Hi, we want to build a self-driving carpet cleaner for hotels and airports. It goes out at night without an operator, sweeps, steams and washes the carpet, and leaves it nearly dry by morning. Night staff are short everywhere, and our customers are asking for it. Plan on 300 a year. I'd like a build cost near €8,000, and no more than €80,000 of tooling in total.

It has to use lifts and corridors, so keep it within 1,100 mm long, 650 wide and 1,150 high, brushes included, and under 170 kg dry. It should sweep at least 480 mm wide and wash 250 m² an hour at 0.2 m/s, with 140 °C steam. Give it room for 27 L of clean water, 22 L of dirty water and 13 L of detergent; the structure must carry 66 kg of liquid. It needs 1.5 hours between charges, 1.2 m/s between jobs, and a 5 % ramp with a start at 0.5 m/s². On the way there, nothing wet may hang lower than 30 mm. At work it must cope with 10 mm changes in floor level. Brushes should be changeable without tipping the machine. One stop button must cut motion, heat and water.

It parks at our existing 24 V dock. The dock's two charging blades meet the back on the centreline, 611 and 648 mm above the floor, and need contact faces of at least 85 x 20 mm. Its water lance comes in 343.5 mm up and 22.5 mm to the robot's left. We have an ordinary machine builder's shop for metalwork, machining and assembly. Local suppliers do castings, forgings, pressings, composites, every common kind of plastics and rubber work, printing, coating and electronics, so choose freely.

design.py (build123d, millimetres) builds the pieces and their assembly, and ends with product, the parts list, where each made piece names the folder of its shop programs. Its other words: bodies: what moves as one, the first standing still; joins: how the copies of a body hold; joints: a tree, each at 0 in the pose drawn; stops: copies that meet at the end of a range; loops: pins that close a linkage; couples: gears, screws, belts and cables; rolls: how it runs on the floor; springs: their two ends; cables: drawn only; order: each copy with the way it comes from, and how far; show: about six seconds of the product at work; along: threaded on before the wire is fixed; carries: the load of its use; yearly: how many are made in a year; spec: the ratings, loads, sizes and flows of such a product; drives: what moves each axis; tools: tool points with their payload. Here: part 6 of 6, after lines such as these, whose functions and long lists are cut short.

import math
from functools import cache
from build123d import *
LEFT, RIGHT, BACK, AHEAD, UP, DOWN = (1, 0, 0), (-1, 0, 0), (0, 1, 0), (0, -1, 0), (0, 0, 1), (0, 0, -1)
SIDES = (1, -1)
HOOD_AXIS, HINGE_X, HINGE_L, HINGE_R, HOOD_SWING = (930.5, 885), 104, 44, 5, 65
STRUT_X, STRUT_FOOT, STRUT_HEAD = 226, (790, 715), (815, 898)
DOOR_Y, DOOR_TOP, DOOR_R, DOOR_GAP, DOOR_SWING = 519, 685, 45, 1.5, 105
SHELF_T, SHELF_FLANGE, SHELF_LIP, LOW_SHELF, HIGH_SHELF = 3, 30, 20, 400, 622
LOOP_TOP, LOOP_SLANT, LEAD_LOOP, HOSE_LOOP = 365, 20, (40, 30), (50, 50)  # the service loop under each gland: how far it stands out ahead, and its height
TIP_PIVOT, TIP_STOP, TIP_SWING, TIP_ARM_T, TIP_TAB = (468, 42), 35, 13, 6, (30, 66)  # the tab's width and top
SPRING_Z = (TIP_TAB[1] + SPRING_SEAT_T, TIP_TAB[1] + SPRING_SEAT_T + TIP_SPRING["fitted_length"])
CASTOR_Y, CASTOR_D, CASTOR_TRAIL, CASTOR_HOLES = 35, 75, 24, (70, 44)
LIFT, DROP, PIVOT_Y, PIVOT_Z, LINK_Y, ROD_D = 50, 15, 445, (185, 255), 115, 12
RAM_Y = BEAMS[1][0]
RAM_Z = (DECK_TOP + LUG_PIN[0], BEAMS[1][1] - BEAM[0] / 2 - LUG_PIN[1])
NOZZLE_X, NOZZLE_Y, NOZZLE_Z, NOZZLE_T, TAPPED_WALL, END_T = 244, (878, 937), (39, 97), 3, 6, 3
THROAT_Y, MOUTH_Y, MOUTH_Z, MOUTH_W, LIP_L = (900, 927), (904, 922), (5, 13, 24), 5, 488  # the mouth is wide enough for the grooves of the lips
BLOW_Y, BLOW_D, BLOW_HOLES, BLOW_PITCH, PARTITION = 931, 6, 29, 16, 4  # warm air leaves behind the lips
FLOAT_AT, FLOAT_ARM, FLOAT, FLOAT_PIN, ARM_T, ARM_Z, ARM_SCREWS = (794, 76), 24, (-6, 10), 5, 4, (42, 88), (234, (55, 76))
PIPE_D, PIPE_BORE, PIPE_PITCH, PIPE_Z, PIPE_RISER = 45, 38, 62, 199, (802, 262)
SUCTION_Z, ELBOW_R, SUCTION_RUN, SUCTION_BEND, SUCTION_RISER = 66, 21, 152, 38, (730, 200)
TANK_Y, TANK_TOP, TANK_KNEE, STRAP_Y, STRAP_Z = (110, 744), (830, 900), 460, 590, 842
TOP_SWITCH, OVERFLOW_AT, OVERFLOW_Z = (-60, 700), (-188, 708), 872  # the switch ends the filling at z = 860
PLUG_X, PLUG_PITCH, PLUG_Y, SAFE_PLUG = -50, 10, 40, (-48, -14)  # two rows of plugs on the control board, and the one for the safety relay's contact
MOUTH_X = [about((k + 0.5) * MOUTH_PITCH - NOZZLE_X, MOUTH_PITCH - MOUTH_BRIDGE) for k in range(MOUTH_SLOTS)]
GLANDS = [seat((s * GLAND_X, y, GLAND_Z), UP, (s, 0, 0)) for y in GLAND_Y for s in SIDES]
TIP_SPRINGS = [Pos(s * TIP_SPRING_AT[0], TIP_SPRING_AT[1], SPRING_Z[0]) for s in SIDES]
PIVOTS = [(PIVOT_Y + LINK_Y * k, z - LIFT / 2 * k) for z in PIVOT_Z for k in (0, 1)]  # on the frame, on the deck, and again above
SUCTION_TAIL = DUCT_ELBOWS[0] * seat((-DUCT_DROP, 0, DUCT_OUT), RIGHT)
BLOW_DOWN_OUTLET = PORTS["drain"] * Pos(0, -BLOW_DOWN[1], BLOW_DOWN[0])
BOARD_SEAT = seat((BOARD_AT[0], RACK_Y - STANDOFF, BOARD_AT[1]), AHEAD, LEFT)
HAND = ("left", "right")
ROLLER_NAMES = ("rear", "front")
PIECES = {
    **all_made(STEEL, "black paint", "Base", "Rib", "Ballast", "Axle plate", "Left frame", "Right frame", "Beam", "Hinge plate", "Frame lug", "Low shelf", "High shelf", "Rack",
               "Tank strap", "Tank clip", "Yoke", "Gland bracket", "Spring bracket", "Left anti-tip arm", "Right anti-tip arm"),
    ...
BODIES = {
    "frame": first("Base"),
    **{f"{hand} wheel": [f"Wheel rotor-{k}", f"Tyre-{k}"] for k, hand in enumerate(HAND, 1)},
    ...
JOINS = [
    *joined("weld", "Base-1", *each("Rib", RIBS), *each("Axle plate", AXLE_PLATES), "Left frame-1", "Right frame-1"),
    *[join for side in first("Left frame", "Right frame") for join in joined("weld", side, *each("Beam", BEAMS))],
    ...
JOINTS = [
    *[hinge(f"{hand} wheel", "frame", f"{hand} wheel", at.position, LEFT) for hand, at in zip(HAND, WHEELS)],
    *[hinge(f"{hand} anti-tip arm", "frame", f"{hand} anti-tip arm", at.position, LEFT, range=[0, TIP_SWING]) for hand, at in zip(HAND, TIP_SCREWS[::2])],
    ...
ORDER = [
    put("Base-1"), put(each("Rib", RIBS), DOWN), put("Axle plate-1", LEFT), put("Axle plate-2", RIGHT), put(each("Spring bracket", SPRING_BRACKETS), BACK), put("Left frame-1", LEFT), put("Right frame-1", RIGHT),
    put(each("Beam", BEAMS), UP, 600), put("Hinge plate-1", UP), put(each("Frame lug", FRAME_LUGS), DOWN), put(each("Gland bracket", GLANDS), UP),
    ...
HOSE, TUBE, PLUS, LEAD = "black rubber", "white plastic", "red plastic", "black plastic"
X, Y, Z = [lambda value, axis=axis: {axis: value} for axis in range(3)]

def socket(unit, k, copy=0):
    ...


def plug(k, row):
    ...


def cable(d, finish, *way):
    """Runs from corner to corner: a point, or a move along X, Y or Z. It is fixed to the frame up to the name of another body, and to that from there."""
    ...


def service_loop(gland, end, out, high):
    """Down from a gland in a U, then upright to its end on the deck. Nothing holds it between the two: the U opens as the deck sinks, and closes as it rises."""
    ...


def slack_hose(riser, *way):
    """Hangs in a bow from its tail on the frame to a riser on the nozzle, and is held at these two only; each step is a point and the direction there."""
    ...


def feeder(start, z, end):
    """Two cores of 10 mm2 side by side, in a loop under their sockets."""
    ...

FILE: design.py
# Supply rails:
#   24 V, 125 A: battery, main fuse, contactor, fuse block. From there 60 A to the traction driver (two hub motors with their encoders and brakes, one hybrid
#     cable each), 30 A to the brush driver (two roller motors, two side brushes, lift actuator), 50 A to the first relay (boiler heater 25 A, turbine 19 A)
#     and 40 A to the second (dryer 12.5 A; the dock's contacts, which are dead until the robot has docked).
#     The feeders of the traction driver and the first relay are pairs of 10 mm2 cores.
#   24 V, 10 A, from the small fuse ahead of the contactor: the fuse block's separate way, control board, computer, safety relay. The board switches four lights from it.
#   24 V, 6 A, from there through a contact of the safety relay: three pumps, four valves and the inputs of both relays, which the board switches.
#   12 V, 5 A, from the computer's own converter: computer, router, lidar. 5 V over USB: five cameras. The speaker hangs on the computer's amplifier.
#   5 V and 3.3 V, 0.5 A, from the control board: sonars, four float switches, level probe, pressure sensor.
# The key switch works the battery's on/off input: with the key off every rail is dead.
# Both channels of the stop button go to the safety relay. It drops the contactor, whose mirror contact it reads back, the traction driver's torque-off input, and the rail
# of the pumps, valves and relay inputs, so that the dock's contacts can't feed the fuse block past the open contactor;
# the wheels' spring brakes close. The button behind the door feeds the brakes past the contactor, so that a stopped robot can be pushed.
# The thermal cut-out lies in series with the heater relay's input. One CAN bus joins computer, control board, both drivers and the battery.
# The waste tank's float switch stops the turbine at 25 l, and the ball shuts its outlet just above. The clean tank's top switch ends the filling at 31 l.
# The boiler is heated at the dock, in 2.3 of the 3.5 hours of a charge; at work it gives 0.7 kg of steam an hour, which the valve meters in pulses to a bar of its own.
# Leads and hoses to deck and nozzle are cut to their drawn length, which leaves slack with the deck right down and the nozzle at either end of its float.
CABLES = [
    slack_hose(SUCTION_RISER, (SUCTION_TAIL.position, SUCTION_TAIL.z_axis.direction), ((-25, 820, 675), (-3, 4, -10)), ((-15, 855, 555), (4, 1, -10)),
               ((35, 820, 440), (3, -7, -10))),  # suction: nozzle to waste tank, round behind the warm air hose
    cable(45, HOSE, (172, 790, 756), (164, 790, 520), (160, 550, 520)),  # suction: waste tank to dust bin
    slack_hose(PIPE_RISER, ((-25, 602.5, 548), BACK), ((-25, 735, 525), (0, 18, -10)), ((-10, 820, 385), (1, 0, -10))),  # warm air: dryer to nozzle
    cable(30, HOSE, (-130, 700, 590), (-158, 715, 325), (-158, 850, 325)),  # clean water tank to its drain hose
    cable(30, HOSE, (105, 690, 590), (158, 715, 325), (158, 850, 325)),  # waste tank to its drain hose
    cable(30, HOSE, (*OVERFLOW_AT, 590), (-192, 715, 325), (-192, 850, 325)),  # overflow of the clean water tank, led out over the floor behind the deck
    cable(4, LEAD, "hood", (-144.5, 857, 884), (144.5, 857, 884)),  # stop circuit: key switch to stop button
    cable(4, LEAD, "hood", (144.5, 865, 896), X(112), Y(830), (136.7, 783, 904), (137.3, 792.5, 931.3)),  # stop button to start button
    cable(10, HOSE, (-114, 462, 345), Y(685), Z(470), X(80), Y(765), *service_loop(GLANDS[2], (66, 770, 152), *HOSE_LOOP)),  # steam valve to steam bar
    cable(10, HOSE, (-100, 599, 412), Y(645), Z(490), (-80, 765, 490), *service_loop(GLANDS[3], (-91, 748, 149), *HOSE_LOOP)),  # spray valve to spray bar
    cable(8, TUBE, (-190, 477.5, 474), Z(515), X(-150), (-115, 485, 515), X(-70), Z(440), Y(405), Z(380), Y(15), X(20), Z(235), X(-49), (-49, 48, 235)),  # boiler pump to check valve
    cable(8, TUBE, (-200, 655, 600), Z(540), (-210, 477.5, 540), (-210, 477.5, 474)),  # clean water to boiler pump
    cable(8, TUBE, (-160, 655, 600), Z(550), Y(545), Z(610), X(87.5), (87.5, 545, 502)),  # clean water to spray pump
    cable(8, TUBE, (22.5, 865, 343.5), Y(835), X(100), Y(665), Z(412), X(0), (0, 599, 412)),  # dock coupler to fill valve
    cable(8, TUBE, (0, 551, 412), Y(515), X(-90), Z(500), Y(655), (-90, 655, 600)),  # fill valve to clean water tank
    cable(8, HOSE, (-76, 448, 339), Y(480), (-76, 480, 170)),  # blow-off of the safety valve, led down under the body
    cable(8, HOSE, BLOW_DOWN_OUTLET.position, Z(85)),  # blow-down valve to the dock's drain
    cable(8, TUBE, (-160, 346, 430), (-164, 475, 430), Z(510), Y(545), (-164, 545, 476)),  # detergent to dosing pump
    cable(8, TUBE, (-164, 565, 476), Z(540), Y(635), Z(482), X(-80), Y(545), (69.5, 545, 482)),  # dosing pump to the tee
    cable(10, PLUS, (40, 126, 300), Y(85), Z(250), (10, 85, 190), (10, 85, 145)),  # battery plus to main fuse
    cable(10, PLUS, (50, 85, 145), Z(222), X(132), (132, 85, 177)),  # main fuse to contactor
    cable(10, PLUS, (108, 85, 177), Z(188), (108, 60, 232), Z(262), (10, 85.5, 385), socket("Fuse block", 4)),  # contactor to fuse block
    cable(10, LEAD, (170, 126, 300), Y(85.5), Z(375), X(30), socket("Fuse block", 5)),  # battery minus to fuse block
    *feeder(socket("Fuse block", 1), 395, socket("Traction driver", 5)),  # fuse block to traction driver
    *feeder(socket("Fuse block", 7), 395, socket("Power relay", 3)),  # fuse block to first relay
    cable(8, LEAD, socket("Fuse block", 6), Z(380), Y(145), X(170), Y(85.5), socket("Power relay", 0, 1)),  # fuse block to second relay
    cable(8, LEAD, socket("Fuse block", 3), Z(390), Y(15), X(100), Z(540), Y(85.5), socket("Brush driver", 0)),  # fuse block to brush driver
    cable(7, LEAD, socket("Traction driver", 4), Z(500), Y(35), X(40), Z(370), Y(380), X(138.5), Z(75), Y(437), (164, 437, 75)),  # traction driver to left wheel
    cable(7, LEAD, socket("Traction driver", 1), Z(500), Y(25), Z(230), X(-90), Z(132), X(-154.5), Y(150), (-138.5, 250, 132), Y(380), Z(75), Y(437), (-164, 437, 75)),  # traction driver to right wheel
    cable(8, LEAD, socket("Power relay", 1), Z(410), Y(15), X(-114), Z(210), (-114, 44, 210)),  # first relay to boiler heater
    cable(7, LEAD, socket("Power relay", 0), Z(450), Y(15), Z(610), X(-30), Y(425), X(-190), Z(500), (-160, 425, 500)),  # first relay to turbine
    cable(7, LEAD, socket("Power relay", 1, 1), Z(450), Y(25), Z(610), X(-20), Y(495), X(-80), Z(490), Y(555), X(40), Z(548), (7, 555, 548)),  # second relay to dryer
    cable(8, PLUS, socket("Power relay", 3, 1), Z(390), Y(565), X(110), Z(330), Y(875), Z(648), X(30), (30, 916, 648)),  # second relay to the plus contact
    cable(8, LEAD, socket("Fuse block", 2), Z(360), Y(625), X(30), Z(611), (30, 916, 611)),  # fuse block to the minus contact
    cable(4, PLUS, (60, 85, 135), X(80), Y(45), Z(440), X(10), (10, 65.5, 440)),  # main fuse to fuse block, unswitched
    cable(5, LEAD, socket("Fuse block", 0), Z(400), Y(15), X(30), Y(55), Z(650), X(90), Z(690), plug(0, -1)),  # fuse block to control board
    cable(5.5, LEAD, socket("Brush driver", 5), Z(380), X(190), Y(545), X(40), Z(340), Y(645), Z(460), X(80), *service_loop(GLANDS[0], (60, 665, 203), *LEAD_LOOP)),  # brush driver to rear roller motor
    cable(5.5, LEAD, socket("Brush driver", 1), Z(540), Y(25), Z(350), X(-30), Y(645), Z(460), X(-80), *service_loop(GLANDS[1], (-60, 665, 203), *LEAD_LOOP)),  # brush driver to front roller motor
    cable(4, LEAD, socket("Brush driver", 3), Z(540), Y(25), Z(390), X(190), Y(545), X(30), Z(340), Y(635), Z(400), Y(675), Z(370), "actuator", (0, 668, 322), (0, 658, 322)),  # brush driver to lift actuator
    cable(4, LEAD, socket("Brush driver", 7), Z(540), X(220), Z(310), X(150), Y(40.5), X(193), (193, 40.5, 169.5)),  # brush driver to left side brush
    cable(4, LEAD, socket("Brush driver", 2), Z(540), X(50), Z(470), Y(40.5), X(-193), (-193, 40.5, 169.5)),  # brush driver to right side brush
    cable(4, LEAD, plug(1, 1), Y(45), Z(550), X(160), Y(85.5), socket("Brush driver", 6)),  # CAN: control board to brush driver
    cable(4, LEAD, socket("Brush driver", 4), Z(510), Y(45), X(-140), Y(85.5), socket("Traction driver", 3)),  # CAN: brush driver to traction driver
    cable(4, LEAD, socket("Traction driver", 2), Z(510), Y(35), X(60), Z(330), X(100), (100, 130, 330)),  # CAN: traction driver to battery
    cable(5, LEAD, plug(0, 1), Y(15), X(-100), Z(640), Y(85.5), socket("Computer", 8)),  # control board to computer: supply and CAN
    cable(4, LEAD, socket("Computer", 0), Z(640), X(-220), Z(410), X(-180), socket("Router", 0)),  # computer to router
    cable(4, LEAD, socket("Computer", 6), Z(640), Y(15), Z(465), Y(55), X(0), (0, 22.5, 465)),  # computer to level camera

    cable(4, LEAD, socket("Computer", 7), Z(640), Y(45), Z(780), X(0), Z(747.5), (0, 33.4, 729.5)),  # computer to front camera
    cable(4, LEAD, socket("Computer", 1), Z(640), Y(45), Z(560), X(-30), Y(105), X(-210), Z(610), Y(795), Z(861.5), X(0), Y(885), (0, 896.6, 843.5)),  # computer to rear camera
    cable(4, LEAD, socket("Computer", 2), Z(640), Y(35), Z(560), X(-20), Y(105), X(130), Z(614), Y(831), Z(804.7), (257, 831, 804.7)),  # computer to left pod
    cable(4, LEAD, socket("Computer", 3), Z(650), Y(45), Z(570), X(-30), Y(105), X(-190), Z(614), Y(470), (-216, 520, 614), Y(755), Z(804.7), Y(831), (-257, 831, 804.7)),  # computer to right pod
    cable(5, LEAD, socket("Computer", 4), Z(650), Y(35), X(-10), Z(610), Y(435), X(90), Y(555), X(20), Y(878), Z(780), X(-50), Z(872), "hood", (55, 903, 897), X(76), (76, 760, 905), (0, 720, 945), Y(643), (0, 643, 982)),  # computer to lidar, with its supply
    cable(3, LEAD, socket("Computer", 5), Z(640), Y(25), Z(390), X(-50), Y(365), X(170), Z(345), Y(406), (234, 406, 345)),  # computer to speaker
    cable(4, LEAD, socket("Safety relay", 3), Z(620), Y(25), X(190), Z(370), Y(585), Z(330), X(120), Y(868), Z(650), X(50), Z(872), "hood", (-55, 893, 893), X(-74), (-74, 864, 895), (-144.5, 864, 895)),  # safety relay to the hood: key, both stop channels, start
    cable(4, LEAD, socket("Safety relay", 5), Z(740), Y(55), Z(800), X(110), Z(770), plug(2, 1)),  # safety relay to control board: supply and start
    cable(5, LEAD, socket("Safety relay", 6), Z(716), Y(45), X(92), (BOARD_SEAT * Pos(*SAFE_PLUG, 8.5)).position),  # safety relay to control board: rail of the pumps and valves
    cable(4, LEAD, socket("Safety relay", 0), Z(630), Y(55), X(-200), Z(510), Y(85.5), socket("Traction driver", 0)),  # safety relay to traction driver: torque off, brake release
    cable(4, LEAD, socket("Safety relay", 1), Z(630), Y(15), X(120), Z(145), (120, 62, 145)),  # safety relay to contactor: coil and mirror contact
    cable(3, LEAD, socket("Safety relay", 2), Z(614), Y(55), X(20), Z(345), X(120), (120, 130, 345)),  # the key's cores on to the battery's on/off input
    cable(3, LEAD, socket("Safety relay", 4), Z(610), X(60), Y(55), Z(370), X(180), Y(460), Z(345), (206, 460, 345)),  # safety relay to brake release button
    cable(4, LEAD, plug(1, -1), Y(55), Z(570), Y(85), X(0), Y(53), Z(250), X(-180), Z(165), (-157, 53, 165)),  # control board to blow-down valve
    cable(3, LEAD, plug(9, -1), Y(35), Z(490), X(110), Z(450), Y(85.5), socket("Power relay", 2)),  # control board to first relay
    cable(3, LEAD, plug(10, -1), Y(35), Z(460), Y(85.5), socket("Power relay", 2, 1)),  # control board to second relay
    cable(4, LEAD, plug(2, -1), Y(35), Z(614), X(-10), Z(580), Y(105), X(-170), Z(610), Y(335), Z(430), X(-200), (-200, 355, 430)),  # control board to boiler pump
    cable(4, LEAD, plug(3, -1), Y(35), Z(610), X(0), Y(425), X(200), Y(555), (200, 555, 451)),  # control board to spray pump
    cable(4, LEAD, plug(4, -1), Y(55), Z(730), X(10), Z(610), Y(345), Z(550), X(-90), Y(555), Z(500), X(-190), (-190, 555, 449)),  # control board to dosing pump
    cable(4, LEAD, plug(5, -1), Y(35), X(60), Y(85), X(20), Z(610), Y(335), Z(550), X(-100), Y(575), (-100, 575, 456)),  # control board to spray valve
    cable(4, LEAD, plug(6, -1), Y(55), Z(660), Y(85), X(30), Z(614), Y(425), X(100), Y(575), X(30), Z(445), (14, 575, 445)),  # control board to fill valve
    cable(4, LEAD, plug(7, -1), Y(45), Z(460), X(-40), Z(365), Y(435), (-100, 435, 365)),  # control board to steam valve
    cable(3, LEAD, plug(8, -1), Y(55), Z(530), X(130), Z(400), X(207.2), (226, 38.3, 400)),  # control board to left front light
    cable(3, LEAD, plug(11, -1), Y(55), Z(740), X(0), Z(620), X(-170), Z(400), X(-207.2), (-226, 38.3, 400)),  # control board to right front light
    cable(3, LEAD, plug(10, 1), Y(35), Z(730), Y(75), X(50), Z(470), X(200), Z(370), Y(535), Z(320), X(140), Y(865), Z(464), X(210), Y(893.4), (226, 908.2, 464)),  # control board to left rear light
    cable(3, LEAD, plug(11, 1), Y(35), Z(730), X(150), Z(780), X(-210), Z(340), Y(625), Z(464), Y(893.4), (-226, 908.2, 464)),  # control board to right rear light
    cable(3, LEAD, plug(3, 1), Y(35), Z(710), X(200), Z(343), Y(75), X(142.6), (142.6, 25.7, 343)),  # control board to left sonar
    cable(3, LEAD, (132, 21, 343), X(-60), Z(300), X(-110), Z(343), (-132, 21, 343)),  # left sonar to right sonar
    cable(3, LEAD, plug(4, 1), Y(25), Z(730), Y(65), X(20), Z(550), Y(105), X(-220), Z(610), Y(785), Z(670), X(-100), (-100, 756, 670)),  # control board to clean water level
    cable(3, LEAD, (-95, 752, 670), X(-60), Z(928), Y(700), (-60, 700, 912)),  # on to the top switch
    cable(3, LEAD, plug(5, 1), Y(25), Z(680), Y(65), X(90), Z(550), X(30), Y(105), X(140), Z(614), Y(815), X(180), Z(824), X(127), (127, 756, 824)),  # control board to waste level
    cable(3, LEAD, plug(6, 1), Y(45), Z(710), X(220), Z(440), X(180), Z(390), Y(435), X(-80), Z(430), Y(385), X(-30), (-30, 336, 430)),  # control board to detergent level
    cable(3, LEAD, plug(7, 1), Y(25), Z(660), X(70), Y(75), Z(470), Y(25), Z(370), X(-69), Z(295), (-69, 54, 295)),  # control board to level probe
    cable(4, LEAD, plug(8, 1), Y(25), Z(650), X(-159), Z(285), (-159, 50, 285)),  # control board to thermal cut-out
    cable(3, LEAD, plug(9, 1), Y(25), Z(640), X(-60), Y(65), Z(520), X(-152), Z(390), Y(475), Z(339), (-152, 452, 339)),  # control board to pressure sensor
]


def rolled(distance):
    return {"roll": distance, "castor wheels": -round(math.degrees(2 * distance / CASTOR_D))}


WORK = {"left brush": 1080, "right brush": 1080, "rear roller": 1800, "front roller": 1800}
product = {
    "name": "Steam carpet cleaning robot",
    "yearly": 300,
    "pieces": PIECES,
    "bodies": BODIES,
    "joins": JOINS,
    "joints": JOINTS,
    "loops": [{"between": ["upper yoke", "deck"], "at": [0, *PIVOTS[3]], "axis": list(LEFT)},
              # The pin bears on the end of the deck lugs' slots; below 0 the floor carries the deck, and the pin runs down in them
              {"between": ["actuator rod", "deck"], "at": [0, RAM_Y, RAM_Z[0]], "axis": list(LEFT)},
              *[{"between": [f"{hand} gas spring rod", "frame"], "at": [s * STRUT_X, *STRUT_FOOT], "axis": list(LEFT)} for hand, s in zip(HAND, SIDES)]],
    "couples": [{"follows": f"{end} motor", "drive": f"{end} roller", "between": [f"Motor pulley-{k}", f"Roller pulley-{k}"], "belt": f"Belt-{k}"} for k, end in enumerate(ROLLER_NAMES, 1)],
    # The hood's stay is the end of the gas springs' stroke.
    "stops": [{"joint": "hood", "at": 0, "between": ["Catch block-1", "Rack-1"]}, {"joint": "hood", "at": HOOD_SWING, "between": ["Gas spring rod-1", "Gas spring-1"]},
              {"joint": "door", "at": 0, "between": ["Bumper-1", "Left frame-1"]}, {"joint": "door", "at": DOOR_SWING, "between": ["Door hinge leaf-2", "Door hinge base-2"]},
              *[{"joint": "latch", "at": end, "between": ["Latch barrel-1", "Latch case-1"]} for end in (0, 90)],
              *[{"joint": "nozzle float", "at": end, "between": ["Left arm-1", "Float screw-2"]} for end in FLOAT], {"joint": "hopper", "at": 0, "between": ["Hopper lid-1", "Hopper magnet-1"]},
              *[{"joint": f"{hand} anti-tip arm", "at": end, "between": [f"{hand.title()} anti-tip arm-1", f"Anti-tip screw-{2 * k}"]} for k, hand in enumerate(HAND, 1) for end in (0, TIP_SWING)]],
    "springs": [{"copy": f"Anti-tip spring-{k}", "from": [f"{hand} anti-tip arm", list(at.position)], "to": ["frame", [at.position.X, at.position.Y, SPRING_Z[1]]]}
                for k, (hand, at) in enumerate(zip(HAND, TIP_SPRINGS), 1)],
    "rolls": {"along": list(AHEAD), "wheels": [["left wheel", "Tyre-1"], ["right wheel", "Tyre-2"]]},
    "drives": [*[{"joint": f"{hand} wheel", "by": [f"Wheel stator-{k}", f"Wheel rotor-{k}"], "rated": 10, "peak": 25, "speed": 1080, "brake": True} for k, hand in enumerate(HAND, 1)],
               *[{"joint": f"{hand} brush", "by": [f"Brush motor-{k}", f"Brush motor shaft-{k}"], "rated": 1.5, "peak": 3, "speed": 540} for k, hand in enumerate(HAND, 1)],
               *[{"joint": f"{end} roller", "by": [f"Roller motor-{k}", f"Roller motor shaft-{k}"], "rated": 6, "peak": 12, "speed": 900} for k, end in enumerate(ROLLER_NAMES, 1)],
               {"joint": "lift", "by": ["Lift actuator-1", "Lift actuator rod-1"], "rated": 750, "peak": 1000, "speed": 10, "brake": True}],
    # The payload is the liquid, which lies in three tanks and the boiler
    "tools": [{"on": "High shelf-1", "at": [0, sum(TANK_Y) / 2, HIGH_SHELF], "payload_kg": 66}],
    "carries": [{"on": ["Clean water tank-1"], "newtons": 305}, {"on": ["Waste water tank-1"], "newtons": 245}, {"on": ["Detergent tank-1"], "newtons": 160},
                {"on": ["Boiler shell-1"], "newtons": 115}],
    "cables": CABLES,
    "order": ORDER,
    "show": [{"move": {"lift": LIFT, "nozzle float": FLOAT[0], "castor": 90}, "seconds": 0.8}, {"move": rolled(300), "seconds": 1}, {"move": {"lift": 0, "nozzle float": 0}, "seconds": 0.7},
             {"move": {**rolled(800), **WORK}, "seconds": 2, "steady": True}, {"move": {"latch": 90}, "seconds": 0.3}, {"move": {"door": DOOR_SWING, "hood": HOOD_SWING}, "seconds": 1.2},
             {"move": {"door": 0, "hood": 0}, "seconds": 1}, {"move": {"latch": 0}, "seconds": 0.3}],
    "spec": {"size": [550, 950, 1040], "grams": 160000, "volts": 24, "hot": {"Heater-1": 160, "Level probe-1": 140, "Dryer-1": 70},
             "loads": [{"in": "Boiler shell-1", "bar": 4}],
             "flows": [{"of": "air", "bar": 0.2, "in": [sum(MOUTH_X[1]) / 2, sum(MOUTH_Y) / 2, MOUTH_Z[1]], "out": [0, SUCTION_RISER[0], SUCTION_RISER[1] - 5], "bore": 4},
                       {"of": "air", "bar": 0.02, "in": [0, PIPE_RISER[0], PIPE_RISER[1] - 5], "out": [0, BLOW_Y, NOZZLE_Z[0] + 3], "bore": 4}]},
}
